Our 1U rack servers need a plug-in mains power supply that a technician can change while the server runs. Two sit at the back and share the load; either must carry it alone.

1. Volume is 60,000 a year. Factory cost: at most 45 US dollars.
2. Output: 400 W in all, as 12 V up to 33 A and 5 V standby up to 3 A. Input: 100 to 240 V through an IEC 60320 C14 inlet. At 70% load, a mains gap of 12 ms must not show at the output.
3. The bay is 55 mm wide, 40.75 mm high and 220 mm deep from the server's rear face to the stop. From 92 mm inward its floor is 1.25 mm higher.
4. Beyond the stop, a socket takes a 1.6 mm board edge, 9 mm deep, in a slot 50.8 mm wide. Its body is 10 mm thick, centred 34.25 mm above the outer floor. A hand gripping the module's top must not touch the contacts.
5. For retention, the bay's left wall (seen from the rear) has a through slot 9 mm long. It starts 5 mm inside the rear face and lies 27 to 33 mm above the floor.
6. Swapping takes no tools. Release needs 5 to 20 N from a thumb. The grip must stand 150 N against a stiff socket and reach no more than 30 mm out of the server.
7. It runs at full load without a break. Air at 35 °C reaches its inner end; the heat must leave at the rear.
8. Mass: at most 800 g.
9. A 12 mm test finger must reach nothing live and nothing turning. Insulation between mains and output is reinforced, to IEC 62368-1.
10. The maker is a sheet-metal and electronics shop. Its final assembly line has hand tools only and does no soldering; a worn fan must be exchangeable there.

**Design reasoning**

## What the bay and the load ask

A case of 54.5 × 40.25 mm has 0.25 mm free on each side of the bay. Apart from thin film labels, only the catch may stand out of its walls, so every screw and rivet there is countersunk.

- **Heat.** I estimate 55 W of loss at 100 V and full load. For a 20 K rise the air needed is 55 / (1.15 × 1005 × 20) = 0.0024 m³/s, or 2.4 l/s.
- **Mains gap.** 280 W out takes about 300 W from the store: 3.6 J in 12 ms. A 220 µF capacitor falling from 400 to 330 V gives ½ × 220 µF × (400² − 330²) = 5.6 J, or 19 ms.
- **Pull.** 150 N runs from the grip through the end panel and case to the board's three screws.

## Main choices

| Question | Chosen | Alternative | Why it loses |
|---|---|---|---|
| Reaching a socket 34.25 mm up | Main board under the roof, parts hanging down, its end is the plug | Board on the floor with a riser | A second board and more joints, all carrying 33 A |
| Fan | 40 mm frame standing in windows in roof and floor | 30 mm frame between the sheets | Only (30/40)² = 56% of the face area |
| Shell | Two folded steel sheets | Extruded aluminium tube | Fan, catch and vent openings would be machined one case at a time, against the cost aim |
| Sealing beside the fan | Cut foam | Moulded duct | Another mould, and a rigid edge does not follow leads and seams |
| Catch | One spring leaf with tooth and lever | Moulded hook, pivot and coil spring | The loose spring must be held in place by hand while the pivot goes in; the leaf is its own spring and pivot |

## A fan as high as the case

Two 0.8 mm sheets leave 38.65 mm between them, so a 40 mm frame cannot lie inside. It stands in both windows instead, just inside the outer faces. The ends of the roof window fold down as lips. Two M3 × 35 screws pass through one lip and the fan into tapped collars in the other.

Beside the fan, 9.25 mm is open on one side and 3.65 mm on the other. Over 38.65 mm of height that is about 500 mm², against about 810 mm² of blade ring, so much of the air would run back. A foam baffle and a foam strip close both gaps. The baffle's notches hold the leads.

Air enters a grille of thirty-two 4.7 × 5 mm holes, follows the sinks and leaves through sixteen 5 × 5 mm vents at about 6 m/s. Holes of 7 mm would still stop the test finger, but a screwdriver's 6 mm shaft could pass them and meet mains parts or the running fan. Against ten vents of 7 × 7 mm and fifteen grille holes of 8 × 7 mm, the small ones cost 19% of the vents' area and 12% of the grille's, so the full-load test must show that enough air is left.

## The shell

The chassis is roof, both walls and end panel; the cover is floor, lower walls and grille. Each chassis wall steps in by one thickness at the seam and runs 7 mm behind the cover, which closes the joint and keeps the outside flush. Seven screws hold the halves together. The cover's floor steps up by 1.25 mm at 90 mm, to suit the bay.

About 450 cm² of 0.8 mm steel weighs 280 g. Sheet of 1.2 mm would add 140 g and take the module from 680 g to over 800 g.

The roof runs on as a guard tab, 10 mm long over 9 mm of contacts. Its underside clears the 10 mm socket by 0.2 mm.

## Catch, tab and handle

The leaf is 0.8 mm hard stainless strip, held by two rivets inside the wall. Its tooth stands 1.5 mm proud, with a square end toward the handle and a ramp toward the bay. The folds have an inside radius of 3.2 mm, four thicknesses, because hard strip takes no tighter one; so the tooth leans at 35° rather than standing square.

The lever passes over the end panel's edge to a plastic tab. I estimate 6.5 N to bring the tooth flush. The panel's edge stops the lever after 2.6 mm, at about 9 N. With the thumb 46 mm from the first rivet, the stress beside its hole is 9 × 46 / (5.4 × 0.8² / 6) = 720 MPa; full-hard 301 yields near 950 MPa. The peak at the hole's edge and fatigue are still to be worked out.

The handle is a 5 mm steel rod, 26 mm proud. Taken as a beam over its 30 mm span, it sees 150 × 30 / 4 = 1125 N·mm, or 92 MPa, against 235 MPa.

## Under the board

There are 31 mm between board and floor liner. The 40 mm long bulk capacitor therefore lies down. A foam saddle under it turns air into the primary sink and holds the sleeve that takes the fan's and lamp's leads past the live side.

The primary sink takes 19.5 W from five devices, the secondary sink 4 W from two. All seven devices are fully insulated and need only paste. The front and rear board screws are 146 mm apart, so a silicone pad above the board and one under the primary sink steady the middle.

## Pieces and processes

| Pieces | Material | Process | What it asks |
|---|---|---|---|
| Chassis, cover | Galvanised steel DX51D, 0.8 | Progressive die | One thickness, reliefs at folds, extruded collars for threads |
| Latch leaf | Stainless 301, 0.8 | Progressive die, tumbled | Wide bend radii |
| Release tab | PC-ABS V0 | Injection mould | Draft, cored slot |
| Handle | Steel S235 | Bent, tapped, powder coated | 8 mm centreline radius, masked threads |
| Heat sinks | Aluminium 6063-T6 | Extruded, sawn, drilled, tapped | A constant section each |
| Liners | PC V0 film, 0.4 | Steel-rule die; wall liner folded warm | Simple outlines |
| Baffle, strip, saddle; pads | Foam; silicone | Steel-rule die | Flat sheet, simple notches |
| Label, seal | PET film | Steel-rule die | Flat outlines |
| Main board, control card | FR4, 1.6, four layers | Etched, routed, soldered | 6.4 mm across the insulation barrier |

Fan, inlet, lamp, lead sleeve, power devices, wound parts, capacitor, relay, fuse, thermistor, header, sink pins and fasteners are bought.

## Assembly

1. Clinch standoffs and earth stud; rivet the panel's ears and the leaf.
2. Press on the tab; screw on the handle from inside; snap in inlet and lamp with their leads attached; fit the earth lead.
3. Screw in the fan; stick on baffle and strip.
4. Build and solder the main board with sinks and card; stick on pads and saddle.
5. Lay in the liner; lower the board, slide it home and screw it down; lay in the sleeve and push on both plugs.
6. Rivet the grille's ear to the cover and stick the floor liner in; close, screw, test, label and seal.

## Check against the brief

| Need | Verdict |
|---|---|
| 1 Cost | Not costed; parts and labour must be priced before release. Served by two one-thickness pressings, cut foam, catalogue parts and a board that is its own plug |
| 2 Output, sharing | To be tested; there is no remote sensing of the 12 V. Output capacitors and a switch that parts a failed module from the shared 12 V are not in the model yet and must be added first |
| 2 Mains gap | Met by calculation when new: 19 ms, or 15 ms with a capacitor 20% low. Ageing by another 20% would leave 12 ms and nothing for ripple, so its life must be calculated |
| 3 Bay | Met: 54.5 × 40.25 × 220 mm; the floor is at its upper level before 92 mm |
| 4 Socket | Met at nominal sizes: edge 50.6 mm wide, 9 mm long. The guard covers the contacts from above; they are open from below. Its 0.2 mm over the socket is thin and is to be tested, once the tolerances are summed |
| 5 Slot | Met at nominal sizes: tooth from 5.1 to 12.6 mm. Only 0.1 mm is free at the slot's rear edge, too little for the sheet's tolerances, so the tooth must move inward, where 1.4 mm is free; snapping in is then to be tested |
| 6 Release | No tools: met. Force to be tested; estimate 6.5 N |
| 6 Grip | Reach met, 26 mm. Rod met at 92 MPa; the 0.8 mm panel under 150 N is to be tested, after a sum of its bending beside the cut-outs |
| 7 Full load at 35 °C | To be tested; I expect the primary sink near 93 °C; the fan's flow against these vents needs a sum first |
| 8 Mass | Met by estimate: 680 g |
| 9 Finger | Met: no opening lets 12 mm through |
| 9 Insulation | To be tested, with every path from mains to output measured against the standard; the three high-voltage MOSFETs have only 1.6 mm between their leads at the body |
| 10 No soldering | Met: leads to the board end in plugs |
| 10 Fan exchange | Needs no soldering. That the glued sleeve comes free with hand tools isn't shown: try it, or hold it with a clip |

Trade-offs and open points:

- The vents open only 18% of the end face.
- A tool thinner than 5 mm can still enter the holes and meet mains parts or the fan; the brief asks only that a 12 mm finger cannot. This stays open: the buyer must say whether inner screens are wanted.
- The fan's screws come out toward the board, so the glued lead sleeve and the board must come out before a fan is changed. The lamp shares the fan's plug, so its two contacts must be moved to the new one.
- One cover screw passes 0.65 mm under the fan's plug.

design.py (build123d, millimetres) builds the pieces and their assembly, and ends with product, the parts list, where each made piece names the folder of its shop programs. Its other words: bodies: what moves as one, the first standing still; joins: how the copies of a body hold; joints: a tree, each at 0 in the pose drawn; stops: copies that meet at the end of a range; cables: drawn only; order: each copy with the way it comes from, and how far; show: about six seconds of the product at work; stands: false if it is held, hung or bolted down; mounted: what a wall, door or bench holds; part_of: the larger machine; limbs: a latch, tab or flap that bends as part of its piece; yearly: how many are made in a year; spec: the ratings, loads, sizes and flows of such a product; turn: leaves its place by turning; tools: tool points with their payload. Part 1 of 2:

FILE: design.py
"""400 W hot-swap power module for a 1U server. x runs from the handle end to the card edge; the label is on top."""
from math import cos, radians, sin, tan

from build123d import *

# Case
LENGTH, WIDTH, HEIGHT = 220, 54.5, 40.25
T, R = 0.8, 0.8                                 # sheet, inside radius
SIDE, BEND = WIDTH / 2, R + T
INNER, UNDER = SIDE - T, HEIGHT - T
RELIEF, RELIEF_DEPTH = 1.2, 2.3
STEP_X, STEP, STEP_RELIEF, JOGGLE = 90, 1.25, 3.6, 30               # the floor's step keys the module in its bay
NEAR_SEAM, SEAM_GROOVE, LIP, SEAM_GAP = 10, 2.2, 7, 0.4
FAR_SEAM, FAR_FRONT = 27, (22, 12)              # the far seam's screws pass under the fan's plug
EAR, EAR_Z, FAR_EAR_TOP, EAR_PLAY, LIP_END = 9.5, (4, 37), 26.5, 0.05, 212
END_HALF = INNER - EAR_PLAY - BEND              # flat half width of the end panel and the grille
GUARD, GUARD_WIDTH, GUARD_RADIUS = 10, 52.6, 2.5
PANEL_FOLD_END, PANEL_NOTCH = 7, 2.8
VENT, VENT_PITCH, VENT_CORNER = 5, 6.2, (-20.7, 8.1)               # at most 5 each way, here and in the grille, to keep tools out
VENTS = [(VENT_CORNER[0] + i * VENT_PITCH, VENT_CORNER[1] + j * VENT_PITCH) for i in range(4) for j in range(5) if i < 2 or j in (1, 2, 3)]
GRILLE_TOP, GRILLE_HOLE, GRILLE_PITCH, GRILLE_Z = 31.5, (4.7, 5), (5.9, 6.2), 16.5
LABEL, LABEL_AT = (145, 40, 0.1), (138.5, 0.6)
SEAL, SEAL_AT = (35, 10, 0.05), (65.5, 9.5)     # clear film across the near seam

# Fastenings: a point on the outer face, and the way in
NEAR, FAR, UP, DOWN, BACK, FRONT = (0, 1, 0), (0, -1, 0), (0, 0, 1), (0, 0, -1), (1, 0, 0), (-1, 0, 0)
M3, SCREW_HOLE, SCREW_HEAD, COLLAR = 3, 3.4, 4.6, 0.9
RIVET, RIVET_HOLE, RIVET_HEAD = 2.5, 2.6, 3.6
COVER_SCREWS = [((99.5, -SIDE, 6.2), NEAR), ((208.5, -SIDE, 6.2), NEAR),
                ((44, SIDE, 23.3), FAR), ((208.5, SIDE, 23.3), FAR), ((6, -4.5, 0), UP)]
PANEL_SCREW = ((6, SIDE, 7), FAR)
GRILLE_SCREW = ((215.3, -SIDE, 27.5), NEAR)
PANEL_RIVETS = [((5.5, -SIDE, 33.5), NEAR), ((5.5, -SIDE, 18), NEAR), ((5.5, SIDE, 18), FAR)]
GRILLE_RIVET = ((215.3, SIDE, 17), FAR)
STANDOFFS, STANDOFF, STANDOFF_D, STANDOFF_HEAD = [(62.5, -4), (208.5, -21.7), (213.5, 22.1)], 5.2, 4.2, 5.3
EARTH_STUD, STUD_HEAD, WASHER_T, LUG_T = (15, -19.5), 4.1, 0.4, 0.8

# Fan: 40 mm frame, holes 32 apart
FAN, FAN_DEPTH, FAN_PITCH, FAN_BORE, FAN_HUB, FAN_BLADES = 40, 28, 32, 38.4, 21, 5
FAN_X, FAN_Y, FAN_Z, FAN_PLAY = 26.2, -2.8, 20.1, 0.2
FAN_LIP, FAN_LIP_R, FAN_EAR, FAN_SCREW_HOLE = 3, 0.8 * T, 7.5, 3.2
FAN_SEAT, FAN_SCREW = FAN_DEPTH + 2 * FAN_PLAY, 35                  # the screws draw the far lip's ears onto the fan
BAFFLE_T, BAFFLE_GRIP, BAFFLE_NOTCH, FAN_STRIP = 6, 0.3, 3, (10, UNDER - T, 4)      # foam on both sides of the fan's intake flange
FAN_SCREWS = [(FAN_Y + s * FAN_PITCH / 2, FAN_Z + FAN_PITCH / 2) for s in (-1, 1)]

# End panel
HANDLE_D, HANDLE_OUT, HANDLE_SPAN, HANDLE_RADIUS, HANDLE_Y, HANDLE_Z = 5, 26, 30, 8, -3.7, 20.5
HANDLE_HOLE, HANDLE_THREAD = 3.2, 7
HANDLE_LEGS = [(HANDLE_Y, HANDLE_Z + s * HANDLE_SPAN / 2) for s in (-1, 1)]
INLET_AT, INLET_CUTOUT, INLET_FLANGE, INLET_DEPTH = (12.7, 18), (20, 27.5), (24, 30.5, 3), 17
RECESS, INLET_TAG = (16.3, 24.25, 18), 6        # IEC 60320 C14
INLET_PINS = [(INLET_AT[0] + 2, INLET_AT[1] + s * 7) for s in (-1, 1)]
EARTH_PIN = (INLET_AT[0] - 2, INLET_AT[1])
LAMP_AT, LAMP_D, LAMP_DEPTH = (3, 35.7), 4, 8

# Latch
LEAF_T, LEAF_R, LEAF_X, LEAF_Z = 0.8, 3.2, (2, 43.5), (30.5, 38.5)
LATCH_RIVETS = [((x, SIDE, sum(LEAF_Z) / 2), FAR) for x in (35, 40)]
TOOTH_X, TOOTH_LENGTH, TOOTH_PROUD = 5.1, 7.5, 1.5                  # catches in the bay's wall
TOOTH_Z, TOOTH_LEAN, TOOTH_WINDOW = 32.6, 35, (27.1, 33)            # leans, since hard strip takes no tight fold
LEVER_Z, LEVER_Y = 36.9, (15.8, 22.2)
RIB_X, RIB_Y = (11, 18), 20.2                   # the lever runs on as a rib
NECK_X, NECK_Z = (14, 23), 27.5                 # the leaf swells downward where the rib ends
TONGUE, TONGUE_WIDTH, TONGUE_GRIP, BARB = 6.5, 4.2, 0.08, 0.3
LATCH_ROOT, LATCH_SWING, LATCH_SILL, STOP_TOP = 27, 5.5, 36, 37.8   # 6.5 N at the tab sink the tooth flush, the stop is 0.4 further
LEAF_Y = INNER - LEAF_T / 2
LATCH_STOP = LEAF_Y - (LEAF_Y - LEVER_Y[0]) / cos(radians(LATCH_SWING)) - LATCH_ROOT * tan(radians(LATCH_SWING))
TAB_X, TAB_T = -5, 4.5
TAB_CORE_Y, TAB_CORE = 14.1, (1.3, 2, 10.5)
TAB_OUTLINE = [(0, 12.3), (-9.5, 12.5), (-12.7, 14), (-12.7, 16.5), (-9, 19.3), (-6.3, 22.7), (0, 22.9)]

# Boards and what stands on them, placed by the case's x and y
PCB, BOARD_X, BOARD_WIDTH, CARD_EDGE = 1.6, 59, 49.2, 9
EDGE_X, EDGE_WIDTH = 204.5, 50.6                # card edge for a socket of 2 x 19 ways at 2.54: slot 50.8, body up to 10 thick
BOARD_Z, BOARD_HOLE = HEIGHT - STANDOFF, 3.2
PARTS_Z = BOARD_Z - PCB
LINER_T, LINER_X, LINER_Z, LINER_HOLE = 0.4, (57, 204), 9, 4.6
FLOOR_LINER, FLOOR_LINER_X = (102, 50), 142.5   # under the live sink and the windings
FLOOR_Z = STEP + T + LINER_T
SPINE, SINK_HEIGHT, FIN, FIN_PITCH, FINS = 4, 29.4, 1, 3.4, 3
COMB, COMB_FINS = 7, (3, 5, 6, 7)               # the primary sink's back carries more fins, with a gap at the screws
SINK_PIN, SINK_PIN_KNURL, SINK_PIN_DEPTH, SINK_LIFT = 1.5, 1.58, 4, 1.5         # the pins' collars keep the sinks off the pads
DEVICE_Z, DEVICE_BACK, DEVICE_TAB, KINK = 16, 2.6, 2.7, 3.4                     # the kink leaves 2.5 between a drain's pad and the others
BRIDGE_T, LEAD_OUT, LEAD_PLAY = 3.5, 1.4, 0.3
PRIMARY_SINK, PRIMARY_SIZE, PRIMARY_PINS = (130.5, -9), (71, 22), 24
SECONDARY_SINK, SECONDARY_SIZE, SECONDARY_PINS, STAGGER = (203, 10), (17, 17), 13, 2.5
DEVICE_OFF = SPINE / 2 + DEVICE_BACK
DEVICE_X = {"D1": 106, "Q1": 124, "D2": 136, "Q2": 148, "Q3": 160}
BOARD_PAD, BOARD_PAD_Y, SINK_PAD = (10, 20, 4), -1, (16, 16, 2)                 # they hold the board's middle between roof and floor
BOBBIN, MAIN_HEIGHT = 3.5, 28.5                 # a bobbin's foot keeps the core 3.5 from each row of pins
BULK_D, BULK_LENGTH, THERMISTOR = 22, 40, (4, 2.4, 3.6)
SADDLE_Y, SADDLE_TOP, SADDLE_T = 4, 14, 6
WIRE, SLEEVE_X, SLEEVE_Y, SLEEVE, SLEEVE_WALL = 1.3, (62, 192), 14.6, (8.8, 2.2), 0.4
SLEEVE_Z = PARTS_Z - MAIN_HEIGHT - SLEEVE[1] / 2
CARD_X, CARD_Y, CARD_LENGTH, CARD_HEIGHT, HEADER_X, HEADER, HEADER_RISE = 94, -22.5, 85, 22, 2, 2.54, 4
HEADER_WAYS = [0, 1, 2, 7, 12, 13, 16, 18, 19, 21, 23, 24, 25, 26, 27, 28, 29, 30, 32]      # gaps beside the high-voltage pins
MAINS_PLUG, MAINS_PITCH, MAINS_PLUG_HEIGHT = (64, 21.9), 7.92, 16.5           # JST VH, from its first pin
FAN_PLUG, FAN_PLUG_PITCH, FAN_PLUG_HEIGHT = (196.5, 22.5), 2, 8                 # JST PH, for fan and lamp
LEADS = {                                       # u, v and diameter, in the order of the pin numbers
    "bridge": [(u * 5.08, 0, 1.2) for u in (-1.5, -0.5, 0.5, 1.5)],
    "switch": [(-2.54, 0, 0.9), (0, -KINK, 0.9), (2.54, 0, 0.9)],
    "rectifier": [(-2.54, 0, 0.9), (0, -2.5, 0.9), (2.54, 0, 0.9)],
    "diode": [(-2.54, 0, 0.9), (2.54, 0, 0.9)],
    "filter": [(u, v, 1) for v in (-5, 5) for u in (-4.5, 4.5)],
    "boost": [(-5, 5.5, 1.2), (5, 5.5, 1.2)],
    "resonant": [(0, 3.75, 1), (0, -3.75, 1)],
    "bulk": [(22.5, 5, 1), (22.5, -5, 1)],
    "main": [(-10.5, 11.5, 1), (-10.5, 7, 1)] + [(10.5, v, 1.6) for v in (10.5, 7, 1.75, -1.75, -7, -10.5)],
    "standby": [(-5.5, v, 0.7) for v in (6, 2, -2, -6)] + [(5.5, 4, 0.8), (5.5, -4, 0.8)],
    "relay": [(2.3, -2.35, 0.9), (9.3, -2.35, 0.9), (-9.2, 2.35, 0.9), (-9.2, -2.35, 0.9)],
    "fuse": [(0, 0, 0.8), (0, 5.08, 0.8)],
    "thermistor": [(-1.27, 0, 0.5), (1.27, 0, 0.5)],
    "header": [(way * HEADER, 0, 0.8) for way in HEADER_WAYS],
    "primary sink": [(s * PRIMARY_PINS / 2, 0, SINK_PIN) for s in (-1, 1)],
    "secondary sink": [(s * SECONDARY_PINS / 2, 0, SINK_PIN) for s in (-1, 1)]}
SEATS = {                                       # reference: leads, x, y, angle
    **{ref: ({"D1": "bridge", "D2": "diode"}.get(ref, "switch"), x, PRIMARY_SINK[1] - DEVICE_OFF, 180) for ref, x in DEVICE_X.items()},
    "Q4": ("rectifier", SECONDARY_SINK[0] + STAGGER, SECONDARY_SINK[1] - DEVICE_OFF, 180),
    "Q5": ("rectifier", SECONDARY_SINK[0] - STAGGER, SECONDARY_SINK[1] + DEVICE_OFF, 0),
    "L1": ("filter", 83.5, 14.2, 0), "L2": ("filter", 87, -14.6, 0), "L3": ("boost", 104, 16.5, 0),
    "C1": ("bulk", 141.5, 13.5, 0),             # 4.5 is free before its vent
    "L4": ("resonant", 172.5, -12.4, 0), "T1": ("main", 180.5, 10, 0), "T2": ("standby", 187.2, -16, 0),
    "J2": ("header", CARD_X + HEADER_X, CARD_Y + HEADER / 2, 0), "K1": ("relay", 70.2, -20.5, 0), "F1": ("fuse", 73.5, 21, 0),
    "RT1": ("thermistor", 155.7, PRIMARY_SINK[1] + (SPINE + THERMISTOR[1]) / 2, 0),
    "HS1": ("primary sink", *PRIMARY_SINK, 0), "HS2": ("secondary sink", *SECONDARY_SINK, 0)}

BOTTOM, TOP = (Align.CENTER, Align.CENTER, Align.MIN), (Align.CENTER, Align.CENTER, Align.MAX)


def span(x, y, z):
    """A block between three pairs of coordinates."""
    return Solid.make_box(*(abs(b - a) for a, b in (x, y, z)), Plane(origin=(min(x), min(y), min(z))))


def folded(plane, start, end, points, thick=T, radius=R):
    """Sheet bent along a middle line, between two offsets of a plane."""
    with BuildPart() as sheet:
        with BuildSketch(plane.offset(start)):
            with BuildLine():
                FilletPolyline(points, radius=radius + thick / 2)
            trace(line_width=thick)
        extrude(amount=end - start)
    return sheet.part


def facing(at, way, depth=0):
    """A place on a face, or so deep behind it; z points out of the face."""
    return Plane(Vector(at) + Vector(way) * depth, z_dir=-Vector(way)).location


def countersinks(places, hole, head):
    with Locations([facing(*p) for p in places]):
        CounterSinkHole(hole / 2, head / 2, T, counter_sink_angle=90)


def holes(places, d, depth=0, through=T):
    with Locations([facing(*p, depth) for p in places]):
        Cylinder(d / 2, through, align=TOP, mode=Mode.SUBTRACT)


def tapped_collars(places, depth=T):
    with Locations([facing(*p, depth) for p in places]):
        Cylinder((M3 + T) / 2, T + COLLAR, align=TOP)
    holes(places, M3, depth, T + COLLAR)


def joggled_lip(side, seam, start):
    """The wall steps in by one thickness, so that the cover lies flush over it."""
    y, knee = side * (SIDE - T / 2), seam + SEAM_GROOVE - SEAM_GAP
    return folded(Plane.YZ, start, LIP_END, [(y, knee + 1), (y, knee), (y - side * T, knee - T / tan(radians(JOGGLE))), (y - side * T, seam - LIP)])


def make_chassis():
    wall, top, ear, window = SIDE - T / 2, HEIGHT - T / 2, INNER - EAR_PLAY - T / 2, FAN / 2 + FAN_PLAY
    with BuildPart() as chassis:
        add(folded(Plane.YZ, 0, LENGTH, [(-wall, NEAR_SEAM + SEAM_GROOVE), (-wall, top), (wall, top), (wall, FAR_SEAM + SEAM_GROOVE)]))
        add(span((0, FAR_FRONT[0]), (INNER, SIDE), (FAR_FRONT[1], FAR_SEAM + SEAM_GROOVE)))
        add([joggled_lip(-1, NEAR_SEAM, EAR + SEAM_GAP), joggled_lip(1, FAR_SEAM, FAR_FRONT[0] + RELIEF)])
        add(span((FAR_FRONT[0], FAR_FRONT[0] + RELIEF), (INNER, SIDE), (FAR_SEAM, FAR_SEAM + SEAM_GROOVE + T / 2)), mode=Mode.SUBTRACT)

        with BuildSketch(Plane.XY.offset(UNDER)) as guard:      # shields the card edge
            with Locations((LENGTH + (RELIEF + GUARD) / 2, 0)):
                Rectangle(GUARD - RELIEF, GUARD_WIDTH)
            fillet(guard.vertices().group_by(Axis.X)[-1], GUARD_RADIUS)
            with Locations((LENGTH + RELIEF / 2, 0)):
                Rectangle(RELIEF, 2 * (SIDE - BEND))
        extrude(amount=T)

        # End panel, folded down from the top, with a foot and two ears
        add(span((0, RELIEF_DEPTH), (BEND - SIDE, PANEL_FOLD_END + PANEL_NOTCH), (UNDER, HEIGHT)), mode=Mode.SUBTRACT)
        add(folded(Plane.ZX, BEND + RELIEF - SIDE, PANEL_FOLD_END, [(top, RELIEF_DEPTH), (top, T / 2), (LATCH_SILL, T / 2)]))
        add(folded(Plane.ZX, -END_HALF, END_HALF, [(LATCH_SILL, T / 2), (1.5 * T, T / 2), (1.5 * T, EAR)]))
        add(span((0, T), (0, LATCH_STOP), (LATCH_SILL, STOP_TOP)))
        add(folded(Plane.XY, *EAR_Z, [(T / 2, 0), (T / 2, -ear), (EAR, -ear)]))
        add(folded(Plane.XY, EAR_Z[0], FAR_EAR_TOP, [(T / 2, 0), (T / 2, ear), (EAR, ear)]))
        with BuildSketch(Plane.YZ):
            with Locations(VENTS):
                RectangleRounded(VENT, VENT, T)
            with Locations(INLET_AT):
                RectangleRounded(*INLET_CUTOUT, T / 2)
            with Locations(HANDLE_LEGS):
                Circle(HANDLE_HOLE / 2)
            with Locations(LAMP_AT):
                Circle(LAMP_D / 2)
        extrude(amount=T, mode=Mode.SUBTRACT)

        # Fan window, its two ends folded in as lips
        add(span((FAN_X - RELIEF_DEPTH, FAN_X + FAN_SEAT + RELIEF_DEPTH), (FAN_Y - window, FAN_Y + window), (UNDER, HEIGHT)), mode=Mode.SUBTRACT)
        for x, way in ((FAN_X, -1), (FAN_X + FAN_SEAT, 1)):
            lip = [(top, x + way * RELIEF_DEPTH), (top, x + way * T / 2), (HEIGHT - FAN_EAR, x + way * T / 2)]
            add(folded(Plane.ZX, FAN_Y - window + T, FAN_Y + window - T, lip, T, FAN_LIP_R))
            add(span((x, x + way * T), (FAN_Y - window + FAN_EAR, FAN_Y + window - FAN_EAR), (FAN_Z, HEIGHT - FAN_LIP)), mode=Mode.SUBTRACT)
        tapped_collars([((FAN_X, y, z), FRONT) for y, z in FAN_SCREWS], 0)
        holes([((FAN_X + FAN_SEAT, y, z), BACK) for y, z in FAN_SCREWS], FAN_SCREW_HOLE)

        add(span((TOOTH_X - T, TOOTH_X + TOOTH_LENGTH + T), (INNER, SIDE), TOOTH_WINDOW), mode=Mode.SUBTRACT)
        tapped_collars(COVER_SCREWS)
        tapped_collars([PANEL_SCREW], T + EAR_PLAY)
        countersinks([GRILLE_SCREW], SCREW_HOLE, SCREW_HEAD)
        countersinks(PANEL_RIVETS + LATCH_RIVETS, RIVET_HOLE, RIVET_HEAD)
        holes(PANEL_RIVETS, RIVET_HOLE, T + EAR_PLAY)
        countersinks([((*p, HEIGHT), DOWN) for p in STANDOFFS], STANDOFF_D, STANDOFF_HEAD)
        countersinks([((*EARTH_STUD, HEIGHT), DOWN)], M3, STUD_HEAD)
    return chassis.part


def make_cover():
    wall, ear, run = SIDE - T / 2, INNER - EAR_PLAY - T / 2, STEP / tan(radians(JOGGLE)) / 2
    end, floor = LENGTH - T / 2, STEP + T / 2
    with BuildPart() as cover:
        add(folded(Plane.YZ, 0, STEP_X - SEAM_GAP, [(-wall, NEAR_SEAM), (-wall, T / 2), (wall, T / 2), (wall, FAR_SEAM)]))
        add(folded(Plane.YZ, STEP_X + SEAM_GAP, LENGTH, [(-wall, NEAR_SEAM), (-wall, floor), (wall, floor), (wall, FAR_SEAM)]))
        add(span((0, FAR_FRONT[0] + SEAM_GAP), (INNER, SIDE), (FAR_FRONT[1] - SEAM_GAP, FAR_SEAM)), mode=Mode.SUBTRACT)

        # The step runs across the floor; the walls are slit beside it
        before, after = STEP_X - STEP_RELIEF / 2, STEP_X + STEP_RELIEF / 2
        add(span((before, after), (-SIDE, SIDE), (0, STEP + BEND + T / 2)), mode=Mode.SUBTRACT)
        add(folded(Plane.ZX, BEND - SIDE, SIDE - BEND, [(T / 2, before), (T / 2, STEP_X - run), (floor, STEP_X + run), (floor, after)]))

        # Grille, folded up from the floor, with two ears
        add(span((LENGTH - RELIEF_DEPTH, LENGTH), (BEND - SIDE, SIDE - BEND), (0, STEP + T)), mode=Mode.SUBTRACT)
        add(folded(Plane.ZX, RELIEF - END_HALF, END_HALF - RELIEF, [(floor, LENGTH - RELIEF_DEPTH), (floor, end), (GRILLE_TOP, end)]))
        add(folded(Plane.XY, EAR_Z[0] + STEP, GRILLE_TOP, [(LIP_END + SEAM_GAP, -ear), (end, -ear), (end, ear), (LIP_END + SEAM_GAP, ear)]))
        with BuildSketch(Plane.YZ.offset(LENGTH - T)):
            with Locations((0, GRILLE_Z)), GridLocations(*GRILLE_PITCH, 8, 4):
                RectangleRounded(*GRILLE_HOLE, T)
        extrude(amount=T, mode=Mode.SUBTRACT)

        with BuildSketch(), Locations((FAN_X + FAN_DEPTH / 2, FAN_Y)):
            RectangleRounded(FAN_DEPTH + 4 * FAN_PLAY, FAN + 4 * FAN_PLAY, T / 2)
        extrude(amount=T, mode=Mode.SUBTRACT)
        countersinks(COVER_SCREWS + [PANEL_SCREW], SCREW_HOLE, SCREW_HEAD)
        tapped_collars([GRILLE_SCREW], T + EAR_PLAY)
        countersinks([GRILLE_RIVET], RIVET_HOLE, RIVET_HEAD)
        holes([GRILLE_RIVET], RIVET_HOLE, T + EAR_PLAY)
    return cover.part

def make_latch_leaf():
    (front, back), (bottom, top), lean = LEAF_X, LEAF_Z, radians(TOOTH_LEAN)
    foot, fold_z = (LEAF_R + LEAF_T / 2) * tan(lean / 2), LEVER_Z - LEAF_R - LEAF_T / 2
    knee, reach = TOOTH_Z - foot, (SIDE + TOOTH_PROUD - LEAF_Y - cos(lean) * LEAF_T / 2) / sin(lean)
    with BuildPart() as leaf:
        with BuildSketch(Plane.XZ.offset(-INNER)) as outline:
            Polygon((front, TOOTH_Z), (NECK_X[0], TOOTH_Z), (NECK_X[0] + 2, NECK_Z), (NECK_X[1] - 2, NECK_Z), (NECK_X[1], bottom), (back, bottom),
                    (back, top), (NECK_X[1], top), (NECK_X[1] - 2, fold_z), (front, fold_z), align=None)
            fillet(outline.vertices().filter_by_position(Axis.X, NECK_X[0] + 1, back), 1.5)
        extrude(amount=LEAF_T)

        # The tooth is folded out from the bottom edge: square toward the handle, a ramp toward the bay that begins under the wall's face
        tooth = [(LEAF_Y, TOOTH_Z + 0.5), (LEAF_Y, knee), (LEAF_Y + reach * sin(lean), knee - reach * cos(lean))]
        add(folded(Plane.YZ, TOOTH_X, TOOTH_X + TOOTH_LENGTH, tooth, LEAF_T, LEAF_R))
        with BuildSketch(Plane((TOOTH_X, LEAF_Y, knee), BACK, (0, cos(lean), sin(lean)))):
            Polygon((1, reach), (TOOTH_LENGTH, foot + 0.1), (TOOTH_LENGTH, reach), align=None)
        extrude(amount=LEAF_T, both=True, mode=Mode.SUBTRACT)

        # The lever is folded in from the top edge and leaves through the end panel
        add(folded(Plane.YZ, front, RIB_X[1], [(LEAF_Y, fold_z - 0.1), (LEAF_Y, LEVER_Z), (LEVER_Y[1], LEVER_Z)], LEAF_T, LEAF_R))
        low, high = LEVER_Y[0], LEVER_Y[0] + TONGUE_WIDTH
        with BuildSketch(Plane.XY.offset(LEVER_Z - LEAF_T / 2)):
            Polygon((RIB_X[1], LEVER_Y[1]), (TAB_X, LEVER_Y[1]), (TAB_X, high), (TAB_X - TONGUE + 1, high), (TAB_X - TONGUE, high - 0.5),
                    (TAB_X - TONGUE, low + 0.5), (TAB_X - TONGUE + 1, low), (4.5, low), (RIB_X[0], RIB_Y), (RIB_X[1], RIB_Y), align=None)
            for y, way in ((low, -1), (high, 1)):       # barbs that bite into the tab
                Polygon(*[(TAB_X - 2, y), (TAB_X - 2, y + way * BARB), (TAB_X - 4.5, y)][::way], align=None)
        extrude(amount=LEAF_T)
        holes(LATCH_RIVETS, RIVET_HOLE, T, LEAF_T)
    return leaf.part


def make_release_tab():
    nose, taper, half = -TAB_OUTLINE[2][0], tan(radians(1)), (TONGUE_WIDTH - TONGUE_GRIP) / 2
    with BuildPart() as tab:
        with BuildSketch() as outline:
            Polygon(*TAB_OUTLINE[::-1], align=None)
            fillet(outline.vertices().filter_by_position(Axis.X, -nose - 1, -1), 1.5)
        extrude(amount=TAB_T / 2, both=True)
        with BuildSketch(Plane.XZ):
            Polygon((0, -TAB_T / 2), (0, TAB_T / 2), (-nose, TAB_T / 2 - nose * taper), (-nose, nose * taper - TAB_T / 2), align=None)
        extrude(amount=-WIDTH, mode=Mode.INTERSECT)
        chamfer([e for e in tab.edges() if abs(e.center().Z) > TAB_T / 3 and e.center().X < -0.1], 0.5)
        with BuildSketch(Plane.YZ), Locations((LEVER_Y[0] + TONGUE_WIDTH / 2, 0)):     # grips the tongue by its edges
            Polygon(*[(s * u, s * v) for s in (1, -1) for u, v in ((half, -LEAF_T / 2), (half, LEAF_T / 2), (1.5, 0.8), (-1.5, 0.8))], align=None)
        extrude(amount=-TONGUE - 0.5, mode=Mode.SUBTRACT)
        with BuildSketch(Plane.YZ), Locations((TAB_CORE_Y, 0)):      # cored out beside the slot
            RectangleRounded(*TAB_CORE[:2], 0.5)
        extrude(amount=-TAB_CORE[2], taper=1, mode=Mode.SUBTRACT)
    return tab.part


def make_handle():
    out, half = HANDLE_D / 2 - HANDLE_OUT, HANDLE_SPAN / 2
    with BuildPart() as handle:
        with BuildLine(Plane.XZ):
            FilletPolyline((0, half), (out, half), (out, -half), (0, -half), radius=HANDLE_RADIUS)
        with BuildSketch(Plane.YZ), Locations((0, half)):
            Circle(HANDLE_D / 2)
        sweep()
        holes([((0, 0, z), FRONT) for z in (-half, half)], M3, through=HANDLE_THREAD)
    return handle.part


def make_liner():
    side, top = INNER - T - LINER_T / 2, UNDER - LINER_T / 2
    with BuildPart() as liner:
        add(folded(Plane.YZ, *LINER_X, [(-side, LINER_Z), (-side, top), (side, top), (side, LINER_Z)], LINER_T, 2 * LINER_T))
        holes([((*STANDOFFS[0], UNDER), DOWN)], LINER_HOLE)
    return liner.part


def patch(length, width, thick, radius=1):
    with BuildPart() as sheet:
        with BuildSketch():
            RectangleRounded(length, width, radius)
        extrude(amount=thick)
    return sheet.part


def make_floor_liner():
    return patch(*FLOOR_LINER, LINER_T, 2)


def make_label():
    return patch(*LABEL)


def make_seal():
    return patch(*SEAL)


def make_board_pad():
    return patch(*BOARD_PAD)


def make_sink_pad():
    return patch(*SINK_PAD)


def make_fan_strip():
    return patch(*FAN_STRIP, 0.5)


def make_fan_baffle():
    """Flame-retardant foam that shuts the way back on the fan's far side and holds the leads in its notches."""
    fan = FAN_Y + FAN / 2
    with BuildPart() as baffle:
        with BuildSketch():
            with Locations((fan, T)):
                Rectangle(INNER + BAFFLE_GRIP - fan, UNDER - T, align=Align.MIN)
            with Locations([(fan, z) for _, z in INLET_PINS]):
                RectangleRounded(2 * BAFFLE_NOTCH, BAFFLE_NOTCH, 1, mode=Mode.SUBTRACT)
            with Locations((fan, T)):
                RectangleRounded(8 * WIRE, 2 * BAFFLE_NOTCH, 1, mode=Mode.SUBTRACT)
        extrude(amount=BAFFLE_T)
    return baffle.part


def make_saddle():
    """Foam between the bulk capacitor and the floor: it holds the sleeve and turns the air into the sink's fins."""
    with BuildPart() as saddle:
        with BuildSketch():
            with Locations((SADDLE_Y, FLOOR_Z - BAFFLE_GRIP)):
                Rectangle(INNER - T - LINER_T - SADDLE_Y, SADDLE_TOP - FLOOR_Z + BAFFLE_GRIP, align=Align.MIN)
            with Locations((SEATS["C1"][2], PARTS_Z - BULK_D / 2)):
                Circle(BULK_D / 2, mode=Mode.SUBTRACT)
            with Locations((SLEEVE_Y, SLEEVE_Z - SLEEVE[1] / 2)):
                RectangleRounded(SLEEVE[0], 2 * SLEEVE[1], 1, mode=Mode.SUBTRACT)
        extrude(amount=SADDLE_T)
    return saddle.part


def sink_section(width, comb):
    """Fins on both sides above the devices, and those of the comb on the back."""
    with BuildSketch(Plane.YZ) as section:
        with Locations((0, SINK_LIFT)):
            Rectangle(SPINE, SINK_HEIGHT - SINK_LIFT, align=(Align.CENTER, Align.MIN))
        with Locations([(0, SINK_HEIGHT - n * FIN_PITCH) for n in range(FINS)]):
            Rectangle(width, FIN, align=(Align.CENTER, Align.MAX))
        for n in comb:
            with Locations((-SPINE / 2, SINK_HEIGHT - n * FIN_PITCH)):
                Rectangle(COMB, FIN, align=Align.MAX)
        fillet(section.vertices(), 0.4)
    return section.sketch


def device_holes():
    """Along the primary sink, from its middle."""
    return [x - PRIMARY_SINK[0] for x in DEVICE_X.values()]


def heat_sink(length, width, screws, pins, comb=()):
    with BuildPart() as sink:
        extrude(sink_section(width, comb), amount=length / 2, both=True)
        holes([((x, -SPINE / 2, DEVICE_Z), NEAR) for x in screws], M3, through=SPINE)
        holes([((u, 0, SINK_LIFT), UP) for u, _, _ in LEADS[pins]], SINK_PIN, through=SINK_PIN_DEPTH + 0.5)
    return sink.part


def make_primary_sink():
    return heat_sink(*PRIMARY_SIZE, device_holes(), "primary sink", COMB_FINS)


def make_secondary_sink():
    return heat_sink(*SECONDARY_SIZE, [-STAGGER, STAGGER], "secondary sink")


def seat(ref):
    """Where a part stands on the main board, in the board's own frame: parts up, y reversed."""
    _, x, y, angle = SEATS[ref]
    return Pos(x, -y, PCB) * Rot(0, 0, angle)


def board_outline():
    edge, half, wide = LENGTH + CARD_EDGE, BOARD_WIDTH / 2, EDGE_WIDTH / 2
    side = [(BOARD_X, half), (EDGE_X, half), (EDGE_X + wide - half, wide), (edge - 1, wide), (edge, wide - 1)]
    return [(x, -y) for x, y in side] + side[::-1]


def make_main_board():
    with BuildPart() as board:
        with BuildSketch():
            Polygon(*board_outline(), align=None)
            with Locations([(x, -y) for x, y in STANDOFFS]):
                Circle(BOARD_HOLE / 2, mode=Mode.SUBTRACT)
            for ref, (kind, *_) in SEATS.items():
                for u, v, d in LEADS[kind]:
                    with Locations(seat(ref) * Pos(u, v, -PCB)):
                        Circle((d + LEAD_PLAY) / 2, mode=Mode.SUBTRACT)
        extrude(amount=PCB)
    return board.part


def make_control_card():
    with BuildPart() as card:
        with BuildSketch():
            Rectangle(CARD_LENGTH, CARD_HEIGHT, align=Align.MIN)
            with Locations([(HEADER_X + u, HEADER_RISE) for u, _, _ in LEADS["header"]]):
                Circle((LEADS["header"][0][2] + LEAD_PLAY) / 2, mode=Mode.SUBTRACT)
        extrude(amount=PCB)
    return card.part


# Bought parts, to their catalogue sizes
def leads(kind, top):
    for u, v, d in LEADS[kind]:
        with Locations((u, v, top)):
            Cylinder(d / 2, top + PCB + LEAD_OUT, align=TOP)


def make_power_device(kind):
    """Fully insulated TO-220."""
    with BuildPart() as device:
        add(span((-5.1, 5.1), (-2.1, DEVICE_BACK), (3.4, 12.6)))
        add(span((-5.1, 5.1), (DEVICE_BACK - DEVICE_TAB, DEVICE_BACK), (12.6, 19.3)))
        if kind != "diode":
            add(span((-0.5, 0.5), (LEADS[kind][1][1] - 0.5, 0), (2.6, 3.4)))
        holes([((0, DEVICE_BACK, DEVICE_Z), FAR)], BOARD_HOLE, through=DEVICE_TAB)
        leads(kind, 3.4)
    return device.part


def make_bridge():
    with BuildPart() as bridge:
        add(span((-11, 11), (DEVICE_BACK - BRIDGE_T, DEVICE_BACK), (2, 20.5)))
        holes([((0, DEVICE_BACK, DEVICE_Z), FAR)], SCREW_HOLE, through=BRIDGE_T)
        leads("bridge", 2)
    return bridge.part


def make_toroid(kind, plane, d, thick, base):
    """A wound ring standing on its base."""
    with BuildPart() as choke:
        with BuildSketch(plane), Locations((0, d / 2 + 1)):
            Circle(d / 2)
            Circle(d / 6, mode=Mode.SUBTRACT)
        extrude(amount=thick / 2, both=True)
        fillet(choke.edges().filter_by(GeomType.CIRCLE), d / 8)
        Box(*base, 2, align=BOTTOM)
        leads(kind, 0)
    return choke.part


def make_wound_core(kind, length, width, depth, height):
    """A taped ferrite core round an upright winding, on the foot of a bobbin with two rows of pins."""
    with BuildPart() as core:
        Box(length, width, BOBBIN, align=BOTTOM)
        with Locations((0, 0, BOBBIN)):
            Box(depth, width, height - BOBBIN, align=BOTTOM)
        with Locations((0, 0, (height + BOBBIN) / 2)):
            Cylinder(0.43 * min(length, width), 0.65 * (height - BOBBIN))
        leads(kind, 0)
    return core.part


def make_bulk_capacitor():
    with BuildPart() as can:
        with Locations((0, 0, BULK_D / 2)):
            Cylinder(BULK_D / 2, BULK_LENGTH, rotation=(0, 90, 0))
        fillet(can.edges().filter_by(GeomType.CIRCLE), 1)
        for u, v, wire in LEADS["bulk"]:
            add(span((BULK_LENGTH / 2, u + wire), (v - wire, v + wire), (BULK_D / 2, BULK_D / 2 + wire)))
        leads("bulk", BULK_D / 2)
    return can.part


def make_fuse(d=6, height=24):
    """A ceramic cartridge 5 x 20 with wire ends, upright, its upper lead folded down, all in a shrunk sleeve."""
    with BuildPart() as fuse:
        with BuildSketch():
            Circle(d / 2)
            with Locations((0, LEADS["fuse"][1][1] / 2)):
                SlotCenterToCenter(LEADS["fuse"][1][1], 2, 90)
        extrude(amount=height)
        leads("fuse", 0)
    return fuse.part


def make_thermistor():
    with BuildPart() as thermistor:
        Box(*THERMISTOR, align=BOTTOM)
        leads("thermistor", 0)
    return thermistor.part


def make_sleeve():
    with BuildPart() as sleeve:
        with BuildSketch(Plane.YZ):
            RectangleRounded(*SLEEVE, 1)
            RectangleRounded(*(size - 2 * SLEEVE_WALL for size in SLEEVE), 1 - SLEEVE_WALL, mode=Mode.SUBTRACT)
        extrude(amount=SLEEVE_X[1] - SLEEVE_X[0])
    return sleeve.part


def make_relay():
    with BuildPart() as relay:
        Box(20.5, 7.2, 15.3, align=BOTTOM)
        leads("relay", 0)
    return relay.part


def make_header():
    with BuildPart() as header:
        add(span((-HEADER / 2, LEADS["header"][-1][0] + HEADER / 2), (-HEADER / 2, HEADER / 2), (0, HEADER)))
        leads("header", HEADER_RISE + 0.5)
        with BuildSketch(Plane.XZ), Locations([(u, HEADER_RISE) for u, _, _ in LEADS["header"]]):
            Circle(0.35)
        extrude(amount=-HEADER / 2 - PCB - 0.6)
    return header.part


def make_fan_frame():
    """Its axis is z; the air leaves at z = 0, past the motor's struts."""
    with BuildPart() as frame:
        with BuildSketch():
            Circle(22)
            with GridLocations(FAN_PITCH, FAN_PITCH, 2, 2):
                Circle(3.3)
            Rectangle(FAN, FAN, mode=Mode.INTERSECT)
        extrude(amount=FAN_DEPTH)
        with BuildSketch(Plane.XY, Plane.XY.offset(FAN_DEPTH - 3)):
            RectangleRounded(FAN, FAN, 2.5)
        extrude(amount=3)
        Hole(FAN_BORE / 2)
        with GridLocations(FAN_PITCH, FAN_PITCH, 2, 2):
            Hole(3.5 / 2)
        with BuildSketch():
            Circle(FAN_HUB / 2)
            with PolarLocations(FAN_BORE / 2 - 4, 4, 45):
                Rectangle(10, 1.6)
        extrude(amount=3)
        Cylinder(4, 18, align=BOTTOM)
        holes([((0, 0, 18), DOWN)], 3.06, through=15)
    return frame.part


def make_fan_rotor():
    with BuildPart() as blade:
        with BuildSketch(Plane.XY.offset(7)), Locations((FAN_BORE / 2 - 0.6, 0)):
            Rectangle(9, 1.4, align=(Align.MAX, Align.CENTER))
        add(Solid.extrude_linear_with_rotation(blade.pending_faces[0], (0, 0, 0), (0, 0, 18), 60))
    with BuildPart() as rotor:
        with Locations((0, 0, 4)):
            Cylinder(FAN_HUB / 2, FAN_DEPTH - 5.5, align=BOTTOM)
            fillet(rotor.edges().sort_by(Axis.Z)[-1], 1.2)
            Cylinder(4.5, 14.1, align=BOTTOM, mode=Mode.SUBTRACT)
            Cylinder(1.5, 15, align=BOTTOM)
        with PolarLocations(0, FAN_BLADES):
            add(blade.part)
    return rotor.part


def make_inlet():
    """IEC 60320 C14, snap-in."""
    wide, high = INLET_CUTOUT[0] - 0.2, INLET_CUTOUT[1] - 0.2
    with BuildPart() as inlet:
        with BuildSketch(Plane.YZ), Locations(INLET_AT):
            RectangleRounded(*INLET_FLANGE[:2], 1.5)
        extrude(amount=-INLET_FLANGE[2])
        with BuildSketch(Plane.YZ), Locations(INLET_AT):
            RectangleRounded(wide, high, 1)
        extrude(amount=INLET_DEPTH)
        with BuildSketch(Plane.XZ.offset(-INLET_AT[0])), Locations((T, INLET_AT[1])):
            Polygon((0, -high / 2 - 0.6), (4, -high / 2), (4, high / 2), (0, high / 2 + 0.6), align=None)
        extrude(amount=4, both=True)
        with BuildSketch(Plane.YZ.offset(-INLET_FLANGE[2])) as recess:
            with Locations(INLET_AT):
                Rectangle(*RECESS[:2])
            chamfer(recess.vertices().group_by(Axis.X)[0], 4.5)
            fillet(recess.vertices().group_by(Axis.X)[-1], 1)
        extrude(amount=RECESS[2], mode=Mode.SUBTRACT)
        with BuildSketch(Plane.YZ), Locations(*INLET_PINS, EARTH_PIN):
            Rectangle(4, 2)
        extrude(amount=INLET_DEPTH, mode=Mode.SUBTRACT)
    return inlet.part


def make_inlet_pin(proud, tag):
    with BuildPart() as pin:
        add(span((RECESS[2] - INLET_FLANGE[2] - proud, INLET_DEPTH), (-2, 2), (-1, 1)))
        chamfer(pin.edges().group_by(Axis.X)[0], 0.6)
        add(span((INLET_DEPTH, INLET_DEPTH + tag), (-2, 2), (-0.4, 0.4)))
    return pin.part


def turned(*points):
    """A round part from its half section; the axis is z."""
    with BuildPart() as part:
        with BuildSketch(Plane.XZ):
            Polygon(*points, align=None)
        revolve(axis=Axis.Z)
    return part.part


def make_lamp():
    r = LAMP_D / 2 - 0.05
    return turned((0, 2.2), (0.9, 2), (1.5, 1.3), (1.5, 0.8), (r + 0.4, 0.8), (r + 0.4, 0), (r, 0), (r, -T), (r + 0.35, -T), (r, -3), (r, -LAMP_DEPTH), (0, -LAMP_DEPTH))


def make_screw(d, length, head, *section):
    """Cross-recessed; section is the outline of its head."""
    with BuildPart() as screw:
        add(turned((0, -length), (d / 2 - 0.3, -length), (d / 2, 0.3 - length), *section, (0, head)))
        with BuildSketch(Plane.XY.offset(head)):
            Rectangle(0.9 * d, 0.22 * d)
            Rectangle(0.22 * d, 0.9 * d)
        extrude(amount=-0.4 * d, taper=8, mode=Mode.SUBTRACT)
    return screw.part


def make_case_screw():
    cone = (SCREW_HEAD - M3) / 2
    return make_screw(M3, 4, 0, (M3 / 2, -cone), (SCREW_HEAD / 2, 0))


def make_pan_screw(length, head=2.4, r=2.8):
    """ISO 7045 M3."""
    return make_screw(M3, length, head, (M3 / 2, 0), (r, 0), (r, 0.45 * head), (0.85 * r, 0.8 * head), (0.55 * r, head))


def make_cap_screw(length, head=3, r=2.75):
    """ISO 4762 M3. Under the roof it is driven by a ball-ended key, which leans 15 degrees toward the open side."""
    with BuildPart() as screw:
        add(turned((0, -length), (M3 / 2 - 0.3, -length), (M3 / 2, 0.3 - length), (M3 / 2, 0), (r, 0), (r, head - 0.3), (r - 0.3, head), (0, head)))
        with BuildSketch(Plane.XY.offset(head)):
            RegularPolygon(2.5 / 2, 6, major_radius=False)
        extrude(amount=-1.7, mode=Mode.SUBTRACT)
    return screw.part


def make_button_screw(length, head=1.65, r=2.85):
    """ISO 7380 M3. Its low head keeps its distance from the relay's live pins."""
    with BuildPart() as screw:
        with BuildSketch(Plane.XZ):
            with BuildLine():
                Polyline((1.2, head), (0, head), (0, -length), (M3 / 2 - 0.3, -length), (M3 / 2, 0.3 - length), (M3 / 2, 0), (r, 0), (r, 0.25))
                RadiusArc((r, 0.25), (1.2, head), -3.3)
            make_face()
        revolve(axis=Axis.Z)
        with BuildSketch(Plane.XY.offset(head)):
            RegularPolygon(2 / 2, 6, major_radius=False)
        extrude(amount=-1.1, mode=Mode.SUBTRACT)
    return screw.part


def make_rivet(grip=2 * T + EAR_PLAY):
    """Countersunk and hollow, as set."""
    r, head, bore = RIVET / 2, RIVET_HEAD / 2, 0.85
    return turned((bore, 0), (bore, -grip - 0.4), (head, -grip - 0.4), (head, -grip), (r, -grip), (r, r - head), (head, 0))


def make_clinched(bore, d, head, length):
    """A standoff or stud whose head lies flush in the sheet. It squeezes its own seat, which is drawn as a countersink"""
    return turned((bore / 2, 0), (head / 2, 0), (d / 2, (head - d) / 2), (d / 2, length), (bore / 2, length))


def make_washer(outer, inner, height):
    """Its teeth bite through the zinc and lock the nut; they are not drawn"""
    return turned((inner / 2, 0), (outer / 2, 0), (outer / 2, height), (inner / 2, height))


def make_nut():
    with BuildPart() as nut:
        with BuildSketch():
            RegularPolygon(5.5 / 2, 6, major_radius=False)
            Circle(M3 / 2, mode=Mode.SUBTRACT)
        extrude(amount=2.4)
    return nut.part


def make_ring_lug():
    with BuildPart() as lug:
        with BuildSketch():
            Circle(3)
            Rectangle(3, 9, align=(Align.CENTER, Align.MIN))
            Circle(BOARD_HOLE / 2, mode=Mode.SUBTRACT)
        extrude(amount=LUG_T)
        with Locations((0, 7, 1.6)):
            Cylinder(1.6, 4.5, rotation=(90, 0, 0))
    return lug.part


def make_sink_pin():
    """The knurl is drawn smooth, at its crests"""
    r, collar, knurl, tip, top = SINK_PIN / 2, 1.2, SINK_PIN_KNURL / 2, -PCB - LEAD_OUT, SINK_LIFT + SINK_PIN_DEPTH
    return turned((0, tip), (r / 3, tip), (r, tip + 1), (r, 0), (collar, 0), (collar, SINK_LIFT), (knurl, SINK_LIFT), (knurl, top), (0, top))


if __name__ == "__main__":
    board = Pos(0, 0, BOARD_Z) * Rot(180, 0, 0)
    on = {ref: board * seat(ref) for ref in SEATS}
    fan = Pos(FAN_X, FAN_Y, FAN_Z) * Rot(0, 90, 0)
    stud = Pos(*EARTH_STUD, HEIGHT) * Rot(180, 0, 0)
    device_screw = {ref: on[ref] * facing((0, DEVICE_BACK - (BRIDGE_T if ref == "D1" else DEVICE_TAB), DEVICE_Z), NEAR) for ref in [*DEVICE_X, "Q4", "Q5"]}
    switch, rectifier, case_screw, rivet = make_power_device("switch"), make_power_device("rectifier"), make_case_screw(), make_rivet()
    filter_choke, inlet_pin = make_toroid("filter", Plane.YZ, 20, 11, (12, 14)), make_inlet_pin(12, INLET_TAG)

    standoff, washer, sink_pin = make_clinched(M3, STANDOFF_D, STANDOFF_HEAD, STANDOFF), make_washer(6, BOARD_HOLE, WASHER_T), make_sink_pin()
    m3x6, m3x8, handle_screw, fan_screw = make_pan_screw(6), make_pan_screw(8), make_cap_screw(6), make_button_screw(FAN_SCREW)
    assembly = Compound(children=[
        Location() * make_chassis(),  # Chassis-1
        Location() * make_cover(),  # Cover-1
        Location() * make_latch_leaf(),  # Latch leaf-1
        Pos(TAB_X, 0, LEVER_Z) * make_release_tab(),  # Release tab-1
        Pos(0, HANDLE_Y, HANDLE_Z) * make_handle(),  # Handle-1
        Pos(*LABEL_AT, HEIGHT) * make_label(),  # Label-1
        Pos(SEAL_AT[0], -SIDE, SEAL_AT[1]) * Rot(90, 0, 0) * make_seal(),  # Warranty seal-1
        Location() * make_liner(),  # Liner-1
        Pos(FLOOR_LINER_X, 0, STEP + T) * make_floor_liner(),  # Floor liner-1
        Plane.YZ.offset(FAN_X + FAN_DEPTH - BAFFLE_T).location * make_fan_baffle(),  # Fan baffle-1
        Pos(FAN_X + FAN_DEPTH - FAN_STRIP[0] / 2, FAN_Y - FAN / 2, FAN_Z) * Rot(90, 0, 0) * make_fan_strip(),  # Fan strip-1
        Plane.YZ.offset(SEATS["C1"][1] - SADDLE_T / 2).location * make_saddle(),  # Saddle-1
        Pos(SLEEVE_X[0], SLEEVE_Y, SLEEVE_Z) * make_sleeve(),  # Lead sleeve-1
        Pos(PRIMARY_SINK[0], BOARD_PAD_Y, BOARD_Z) * make_board_pad(),  # Board pad-1
        on["HS1"] * Pos(0, 0, SINK_HEIGHT) * make_sink_pad(),  # Sink pad-1
        board * make_main_board(),  # Main board-1
        Pos(CARD_X, CARD_Y - PCB, BOARD_Z - PCB) * Rot(-90, 0, 0) * make_control_card(),  # Control card-1
        on["HS1"] * make_primary_sink(),  # Primary sink-1
        on["HS2"] * make_secondary_sink(),  # Secondary sink-1
        *[on[ref] * Pos(u, v) * sink_pin for ref in ("HS1", "HS2") for u, v, _ in LEADS[SEATS[ref][0]]],  # Sink pin
        on["D1"] * make_bridge(),  # Bridge-1
        on["D2"] * make_power_device("diode"),  # Boost diode-1
        on["Q1"] * switch,  # Boost MOSFET-1
        *[on[ref] * switch for ref in ("Q2", "Q3")],  # Primary MOSFET
        *[on[ref] * rectifier for ref in ("Q4", "Q5")],  # Rectifier MOSFET
        *[on[ref] * filter_choke for ref in ("L1", "L2")],  # Filter choke
        on["L3"] * make_toroid("boost", Plane.XZ, 26, 15, (16, 15)),  # Boost choke-1
        on["L4"] * make_wound_core("resonant", 12, 13, 8, 16),  # Resonant choke-1
        on["T1"] * make_wound_core("main", 26, 26.5, 19, MAIN_HEIGHT),  # Main transformer-1
        on["T2"] * make_wound_core("standby", 15, 16, 5, 18),  # Standby transformer-1
        on["C1"] * make_bulk_capacitor(),  # Bulk capacitor-1
        on["K1"] * make_relay(),  # Inrush relay-1
        on["F1"] * make_fuse(),  # Fuse-1
        on["RT1"] * make_thermistor(),  # Sink thermistor-1
        on["J2"] * make_header(),  # Card header-1
        fan * make_fan_frame(),  # Fan frame-1
        fan * make_fan_rotor(),  # Fan rotor-1
        Location() * make_inlet(),  # Inlet-1
        *[Pos(0, *p) * inlet_pin for p in INLET_PINS],  # Inlet pin
        Pos(0, *EARTH_PIN) * make_inlet_pin(15, INLET_TAG + 1),  # Earth pin-1
        facing((0, *LAMP_AT), BACK) * make_lamp(),  # Status LED-1
        *[facing(*p) * case_screw for p in COVER_SCREWS + [PANEL_SCREW, GRILLE_SCREW]],  # Case screw
        *[facing(*p) * rivet for p in PANEL_RIVETS + [GRILLE_RIVET] + LATCH_RIVETS],  # Rivet
        *[facing((T, *p), FRONT) * handle_screw for p in HANDLE_LEGS],  # Handle screw
        *[facing((FAN_X + FAN_SEAT + T, *p), FRONT) * fan_screw for p in FAN_SCREWS],  # Fan screw
        *[Pos(*p, HEIGHT) * Rot(180, 0, 0) * standoff for p in STANDOFFS],  # Standoff
        *[facing((*p, PARTS_Z), UP) * m3x6 for p in STANDOFFS],  # Board screw
        *[device_screw[ref] * m3x8 for ref in DEVICE_X],  # Device screw
        *[device_screw[ref] * m3x6 for ref in ("Q4", "Q5")],  # Rectifier screw
        stud * make_clinched(0, M3, STUD_HEAD, 8),  # Earth stud-1
        *[stud * Pos(0, 0, T + z) * washer for z in (0, WASHER_T + LUG_T)],  # Toothed washer
        stud * Pos(0, 0, T + WASHER_T) * Rot(0, 0, 180) * make_ring_lug(),  # Earth lug-1
        stud * Pos(0, 0, T + 2 * WASHER_T + LUG_T) * make_nut(),  # Earth nut-1
    ])


def copies(name, count):
    return [f"{name}-{n + 1}" for n in range(count)]


def made(folder, material, finish, **more):
    return {"folder": folder, "material": material, "finish": finish, **more}


def bought(name, finish, grams, **more):
    return {"bought": name, "finish": finish, "grams": grams, **more}


def put(names, way, travel):
    return {"put": [names] if isinstance(names, str) else names, "from": way, "travel": travel}


def lead(d, finish, *points):
    """A wire through points of the case, each with its heading."""
    return {"d": d, "finish": finish, "through": [["case", at, way] for at, way in points]}


LEFT, RIGHT = FAR, NEAR                         # toward -y and +y
FAN_NAME = "fan 40 x 28 12 V 4.8 W 20 CFM 250 Pa 13000 rpm"
INLET_NAME = "mains inlet IEC 60320 C14 250 V 10 A, snap-in"
TAG_X, CHANNEL = INLET_DEPTH + INLET_TAG - 1, FAN_Y + (FAN + BAFFLE_NOTCH) / 2
PRIMARY_DEVICES = ["Bridge-1", "Boost diode-1", "Boost MOSFET-1", *copies("Primary MOSFET", 2)]
LARGE_PARTS = [*copies("Filter choke", 2), "Boost choke-1", "Resonant choke-1", "Main transformer-1", "Standby transformer-1", "Bulk capacitor-1",
               "Inrush relay-1", "Fuse-1", "Sink thermistor-1"]


def loom(n):
    """The way of a fan or lamp lead: through the baffle's lowest notch and the sleeve, round the secondary sink, to its place in the plug."""
    notch, y, x = (FAN_Y + FAN / 2 + (n // 2 + 0.7) * WIRE, T + (n % 2 + 0.6) * WIRE), SLEEVE_Y + (n - 2.5) * WIRE, FAN_PLUG[0] + n * FAN_PLUG_PITCH
    return [((FAN_X + 14, *notch), BACK), ((FAN_X + FAN_DEPTH, *notch), BACK), ((SLEEVE_X[0], y, SLEEVE_Z), BACK), ((SLEEVE_X[1] - 0.5, y, SLEEVE_Z), BACK),
            ((SLEEVE_X[1] + WIRE, SLEEVE_Y + 5.5, SLEEVE_Z + (5 - n) * WIRE), RIGHT), ((x, FAN_PLUG[1], SLEEVE_Z + 12 - n), UP), ((x, FAN_PLUG[1], PARTS_Z - FAN_PLUG_HEIGHT), UP)]


product = {
    "name": "400 W hot-swap 1U server power module",
    "yearly": 60000,
    "part_of": "1U server", "stands": False, "mounted": ["Chassis-1"],
    "pieces": {
        "Chassis": made("chassis", "galvanised steel DX51D", "zinc steel"),
        "Cover": made("cover", "galvanised steel DX51D", "zinc steel"),
        "Latch leaf": made("latch_leaf", "stainless spring steel 301", "stainless steel"),
        "Release tab": made("release_tab", "PC-ABS V0", "#5c2a2a plastic"),
        "Handle": made("handle", "mild steel S235", "black paint"),
        "Label": made("label", "PET", "white plastic"),
        "Warranty seal": made("seal", "PET", "clear"),
        "Liner": made("liner", "PC V0", "black plastic", flexible=True),
        "Floor liner": made("floor_liner", "PC V0", "black plastic", flexible=True),
        "Fan baffle": made("fan_baffle", "foam", "dark grey rubber"),
        "Fan strip": made("fan_strip", "foam", "dark grey rubber"),
        "Saddle": made("saddle", "foam", "dark grey rubber"),
        "Main board": made("main_board", "FR4", "green"),      # its microcontroller's firmware is left out
        "Control card": made("control_card", "FR4", "green"),
        "Primary sink": made("primary_sink", "aluminium 6063-T6", "aluminium"),
        "Secondary sink": made("secondary_sink", "aluminium 6063-T6", "aluminium"),
        "Board pad": made("board_pad", "silicone", "grey rubber"),
        "Sink pad": made("sink_pad", "silicone", "grey rubber"),
        "Lead sleeve": bought("glass-fibre sleeving 5.5 x 0.4, 130 long, 4 kV 200 C, lying flat", "black rubber", 1.5),
        "Sink pin": bought("knurled solder pin 1.5 x 8.5 with collar, tinned", "tin", 0.1, material="brass"),
        # The power devices are fully insulated, and lie on the bare sinks with thermal paste
        "Bridge": bought("bridge rectifier GBU8J 600 V 8 A, 7 W", "black plastic", 4),
        "Boost diode": bought("silicon-carbide diode 650 V 6 A TO-220FP, 2 W", "black plastic", 2),
        "Boost MOSFET": bought("MOSFET 600 V 0.099 ohm TO-220FP, 4.5 W", "black plastic", 2),
        "Primary MOSFET": bought("MOSFET 600 V 0.19 ohm TO-220FP, 3 W", "black plastic", 2),
        "Rectifier MOSFET": bought("MOSFET 40 V 2 milliohm TO-220FP, 2 W", "black plastic", 2),
        "Filter choke": bought("common-mode choke 2 x 4 mH 6 A, 1 W", "copper", 14),
        "Boost choke": bought("powder-core choke 600 uH 6 A, 4 W", "copper", 42),
        "Resonant choke": bought("ferrite choke 40 uH 3 A, 1 W", "#c9a92c plastic", 9),
        "Main transformer": bought("transformer PQ26/25 16:1:1 200 uH 400 W, reinforced insulation, loss 5 W", "#c9a92c plastic", 70),
        "Standby transformer": bought("flyback transformer EE16 5 V 3 A, triple-insulated wire, loss 1 W", "#c9a92c plastic", 11),
        "Bulk capacitor": bought("electrolytic capacitor 220 uF 450 V 105 C, 22 x 40", "#2b211c plastic", 24),
        "Inrush relay": bought("relay 12 V coil, contact 250 V 7 A", "black plastic", 4),
        "Fuse": bought("ceramic fuse 5 x 20 with wire ends, T8AH 250 V, breaks 1500 A", "black plastic", 1.5),
        "Sink thermistor": bought("PTC limit sensor 110 C, leaded", "#2b4a8c plastic", 0.2),
        "Card header": bought("right-angle pin header 2.54, 19 of 33 ways", "black plastic", 2),
        "Fan frame": bought(FAN_NAME, "black plastic", 32, material="PBT-GF30 V0"),
        "Fan rotor": bought(FAN_NAME, "black plastic", 14, material="PBT-GF30 V0"),
        "Inlet": bought(INLET_NAME, "black plastic", 7, material="PA6 V0"),
        "Inlet pin": bought(INLET_NAME, "nickel", 1, material="brass"),
        "Earth pin": bought(INLET_NAME, "nickel", 1, material="brass"),
        "Status LED": bought("LED 3 mm green and amber 2 V 10 mA, in a snap-in holder for a hole of 4", "green plastic", 0.3, material="PA6 V0"),
        "Case screw": bought("countersunk cross-recess screw M3x4, undercut head 4.6 x 0.8 for thin sheet, with locking patch", "nickel", 0.25, material="steel",
                             threads=[{"male": True, "d": M3, "pitch": 0.5, "from": [0, 0, -T], "to": [0, 0, -4]}]),
        "Rivet": bought("countersunk tubular rivet 2.5 x 3", "blackened steel", 0.05, material="steel", set=True),
        "Fan screw": {"bought": "ISO7380 M3x35"},       # this and the next four go in with thread-locker
        "Handle screw": {"bought": "ISO4762 M3x6"}, "Board screw": {"bought": "ISO7045 M3x6"},
        "Device screw": {"bought": "ISO7045 M3x8"}, "Rectifier screw": {"bought": "ISO7045 M3x6"}, "Earth nut": {"bought": "ISO4032 M3"},
        "Standoff": bought("self-clinching standoff M3 x 5.2 for thin sheet", "zinc steel", 0.3, material="steel",
                           threads=[{"male": False, "d": M3, "pitch": 0.5, "from": [0, 0, STANDOFF], "to": [0, 0, 0]}]),
        "Earth stud": bought("self-clinching stud M3 x 8 for thin sheet", "zinc steel", 0.5, material="steel",
                             threads=[{"male": True, "d": M3, "pitch": 0.5, "from": [0, 0, 1.5], "to": [0, 0, 8]}]),
        "Toothed washer": bought("toothed lock washer DIN 6797 A3.2", "zinc steel", 0.05, material="steel"),
